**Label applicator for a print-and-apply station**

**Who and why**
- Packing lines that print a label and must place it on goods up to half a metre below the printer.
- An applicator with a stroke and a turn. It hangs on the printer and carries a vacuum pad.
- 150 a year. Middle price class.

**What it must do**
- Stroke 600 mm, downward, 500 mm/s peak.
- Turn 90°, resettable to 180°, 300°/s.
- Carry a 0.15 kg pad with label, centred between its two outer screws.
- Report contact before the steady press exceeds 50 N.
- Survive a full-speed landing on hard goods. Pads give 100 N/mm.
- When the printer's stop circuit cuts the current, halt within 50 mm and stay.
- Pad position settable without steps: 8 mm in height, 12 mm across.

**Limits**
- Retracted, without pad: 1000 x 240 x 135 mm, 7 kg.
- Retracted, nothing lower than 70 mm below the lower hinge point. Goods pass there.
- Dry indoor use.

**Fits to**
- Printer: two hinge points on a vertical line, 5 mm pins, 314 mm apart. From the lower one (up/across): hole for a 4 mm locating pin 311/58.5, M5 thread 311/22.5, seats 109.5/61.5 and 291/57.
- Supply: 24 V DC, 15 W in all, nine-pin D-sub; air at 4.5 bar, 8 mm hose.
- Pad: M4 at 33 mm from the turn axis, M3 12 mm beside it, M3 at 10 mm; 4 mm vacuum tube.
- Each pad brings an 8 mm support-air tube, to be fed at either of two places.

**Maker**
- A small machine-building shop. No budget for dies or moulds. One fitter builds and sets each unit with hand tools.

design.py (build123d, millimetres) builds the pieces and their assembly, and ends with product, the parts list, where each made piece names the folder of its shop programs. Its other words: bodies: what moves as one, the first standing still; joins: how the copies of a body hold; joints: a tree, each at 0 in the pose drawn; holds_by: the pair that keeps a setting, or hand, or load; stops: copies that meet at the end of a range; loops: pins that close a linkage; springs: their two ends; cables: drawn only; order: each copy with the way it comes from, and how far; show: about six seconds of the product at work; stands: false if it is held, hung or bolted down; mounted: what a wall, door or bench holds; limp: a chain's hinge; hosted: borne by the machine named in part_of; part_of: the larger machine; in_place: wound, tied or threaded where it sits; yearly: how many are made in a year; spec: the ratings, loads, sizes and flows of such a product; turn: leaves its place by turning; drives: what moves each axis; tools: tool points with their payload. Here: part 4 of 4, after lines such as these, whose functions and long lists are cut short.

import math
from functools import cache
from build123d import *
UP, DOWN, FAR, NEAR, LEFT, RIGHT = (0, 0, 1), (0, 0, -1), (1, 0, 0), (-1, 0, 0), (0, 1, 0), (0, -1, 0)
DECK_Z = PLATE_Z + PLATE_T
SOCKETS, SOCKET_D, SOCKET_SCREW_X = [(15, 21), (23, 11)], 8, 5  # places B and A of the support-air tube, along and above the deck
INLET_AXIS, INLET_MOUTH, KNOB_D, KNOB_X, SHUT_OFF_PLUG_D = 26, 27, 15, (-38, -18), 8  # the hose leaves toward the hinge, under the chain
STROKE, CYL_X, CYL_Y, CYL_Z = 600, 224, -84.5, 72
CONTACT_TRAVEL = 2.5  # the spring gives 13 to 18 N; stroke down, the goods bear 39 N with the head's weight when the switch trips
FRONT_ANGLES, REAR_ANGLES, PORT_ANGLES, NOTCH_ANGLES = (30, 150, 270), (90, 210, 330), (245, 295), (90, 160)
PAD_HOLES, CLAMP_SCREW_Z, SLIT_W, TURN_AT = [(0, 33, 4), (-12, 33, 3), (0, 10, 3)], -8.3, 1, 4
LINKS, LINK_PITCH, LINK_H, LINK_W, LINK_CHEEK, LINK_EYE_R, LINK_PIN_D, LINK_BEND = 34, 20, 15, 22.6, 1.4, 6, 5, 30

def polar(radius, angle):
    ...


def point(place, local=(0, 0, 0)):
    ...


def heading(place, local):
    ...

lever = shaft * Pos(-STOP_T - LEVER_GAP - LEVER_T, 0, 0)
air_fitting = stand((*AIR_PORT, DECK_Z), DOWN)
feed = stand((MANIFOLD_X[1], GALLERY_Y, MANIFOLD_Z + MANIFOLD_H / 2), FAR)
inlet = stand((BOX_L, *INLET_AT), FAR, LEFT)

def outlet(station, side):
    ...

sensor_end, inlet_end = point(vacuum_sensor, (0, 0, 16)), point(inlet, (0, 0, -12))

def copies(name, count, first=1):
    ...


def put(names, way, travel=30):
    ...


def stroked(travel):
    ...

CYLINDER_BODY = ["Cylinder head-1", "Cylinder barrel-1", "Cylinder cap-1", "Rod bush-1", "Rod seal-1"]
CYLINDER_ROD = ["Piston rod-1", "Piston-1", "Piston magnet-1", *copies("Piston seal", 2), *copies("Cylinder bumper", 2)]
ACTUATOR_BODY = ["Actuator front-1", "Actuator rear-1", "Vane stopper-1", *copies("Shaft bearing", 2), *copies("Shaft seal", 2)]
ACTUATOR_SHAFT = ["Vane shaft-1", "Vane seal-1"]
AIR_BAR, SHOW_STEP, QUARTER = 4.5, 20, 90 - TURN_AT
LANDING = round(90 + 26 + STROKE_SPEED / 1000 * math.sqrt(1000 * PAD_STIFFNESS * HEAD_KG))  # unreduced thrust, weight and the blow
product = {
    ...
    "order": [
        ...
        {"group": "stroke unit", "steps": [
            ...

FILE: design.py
            {"group": "rail end", "steps": [{"put": ["Rail end-1"]}, put("Chain guard-1", LEFT), put("Guard screw-1", FAR)]}, put("@rail end", UP, 50), put(copies("Rail end screw", 3), UP),
            {"group": "bracket", "steps": [{"put": ["Cylinder bracket-1"]}, put("Bracket dowel-1", LEFT), put("Earthing screw-1", NEAR),
                                           {"group": "profile", "steps": [{"put": ["Support profile-1"]}, put("Slot nut-2", NEAR, 40), put("Slot nut-1", NEAR)]}, put("@profile", UP), put(copies("Profile screw", 2), DOWN),
                                           put(CYLINDER_BODY + CYLINDER_ROD, FAR, 60), put("Nose nut-1", NEAR, 50), put("Barrel holder-1", FAR, 470), put("Holder screw-1", FAR, 40),
                                           *[put([f"Switch band-{k}", f"Piston switch-{k}"], FAR, 210) for k in (1, 2, 3)],
                                           put(["Throttle-1", "Throttle collar-1"], RIGHT), put(["Throttle-2", "Throttle collar-2"], RIGHT),
                                           {"group": "plunger", "steps": [{"put": ["Plunger-1"]}, put("Plunger magnet-1", FAR, 40)]}, put("@plunger", NEAR), put("Contact spring-1", NEAR, 60)]},
            put("@bracket", RIGHT, 40), put(copies("Bracket screw", 2), RIGHT),
            {"group": "head", "steps": [{"put": ["Head block-1"]}, put("Plunger bush-1", NEAR), put("Contact switch-1", UP), put("Switch screw-1", UP)]},
            put("@head", NEAR, 50), put("Rail screw-1", DOWN), put("Damping washer-1", NEAR), put("Retainer-1", NEAR), put("Retainer screw-1", NEAR),
            # The head is now run through its stroke by hand; bracket screws and nose nut, all in reach, get their torque with the head at home.
            {"group": "actuator", "steps": [{"put": ["Actuator plate-1"]}, put("Plate dowel-1", FAR), put("Vacuum coupling-1", FAR), put(ACTUATOR_BODY + ACTUATOR_SHAFT, NEAR), put(copies("Actuator screw", 3), FAR),
                                            *[put(name, (0, *polar(1, a))) for name, a in zip(copies("Turn throttle", 2), PORT_ANGLES)]]},
            put("@actuator", NEAR), put(copies("Plate screw", 2), NEAR),
            put("Stop plate-1", NEAR), put(copies("Stop plate screw", 2), NEAR), put("Thrust ring-1", NEAR), put(copies("Stop post", 2), NEAR),
            # The holder is pressed onto ring and glides, and clamped with the shaft drawn out: the shaft's end play then lies behind it.
            {"group": "pad holder", "steps": [{"put": ["Pad holder-1"]}, put(copies("Glide", 3), FAR), put(["Holder clamp screw-1", "Holder set screw-1"], heading(lever, RIGHT))]}, put("@pad holder", NEAR), put(copies("Post screw", 2), NEAR),
            {"group": "duct", "steps": [{"put": ["Duct-1"]}, put("Chain end-1", FAR), put("Chain end screw-1", DOWN)]}, put("@duct", FAR, 60), put(copies("Duct screw", 2), UP), put(copies("Duct side screw", 2), LEFT)]},
        {"put": ["@stroke unit"], "path": [[0, -60, 0], [0, 0, 90]]}, put(copies("Heavy washer", 2, 3), DOWN), put(copies("Carrier screw", 2), DOWN),
        # The chain comes snapped together, and is clipped to its two brackets; link by link
        *[{"put": [name], "in_place": "threaded"} for name in copies("Chain link", LINKS)],
        {"put": copies("Barrel tie", 2) + copies("Bundle tie", 2) + copies("Chain tie", 2), "in_place": "tied"},
        put(["Plug shell-1", "Plug body-1"], UP), put("Cable cover-1", UP), put(copies("Cable cover screw", 2), UP), put("Buffer-1", UP),
        put("Box cover-1", DOWN, 80), put(copies("Cover screw", 2), DOWN), put(copies("Cover screw", 2, 3), LEFT),
    ],
    "show": [
        {"move": {"turn": -TURN_AT}, "seconds": 0.3}, {"move": {"turn": QUARTER}, "seconds": 0.7},
        *[{"move": stroked(s), "seconds": 0.06, "steady": True} for s in range(SHOW_STEP, STROKE, SHOW_STEP)],
        {"move": stroked(STROKE - CONTACT_TRAVEL), "seconds": 0.06, "steady": True}, {"move": {"contact": CONTACT_TRAVEL}, "seconds": 0.3}, {"move": {"contact": 0}, "seconds": 0.2},
        *[{"move": stroked(s), "seconds": 0.06, "steady": True} for s in range(STROKE - SHOW_STEP, -1, -SHOW_STEP)],
        {"move": {"turn": 0}, "seconds": 0.7},
    ],
    # It hangs by two lugs on the printer's hinge pins, stroke down, and swings aside on them once the thumb screw is out; they stand as fixed
    "stands": False, "mounted": ["Back plate-1", "Hinge strip-1"], "part_of": "label printer",
    "spec": {
        "grams": 5800,
        "volts": 24, "watts": 15,
        "loads": [{"in": "Manifold-1", "bar": AIR_BAR}, {"on": "Pad holder-1", "newtons": LANDING, "way": FAR}],
        "flows": [{"of": "air", "bar": AIR_BAR, "in": list(point(feed, (0, 0, 16))), "out": list(outlet(4, 1)), "bore": 2},
                  {"of": "air", "bar": AIR_BAR, "in": list(point(inlet, (INLET_MOUTH - 2, 0, INLET_AXIS))), "out": list(inlet_end), "open": {"shut-off": 0}, "shut": {"shut-off": 90}, "bore": 3},
                  {"of": "air", "bar": 1, "in": list(point(air_fitting, (0, 0, 1))), "out": [SOCKETS[1][0], 2, DECK_Z + SOCKETS[1][1]], "bore": 2}],
    },
}
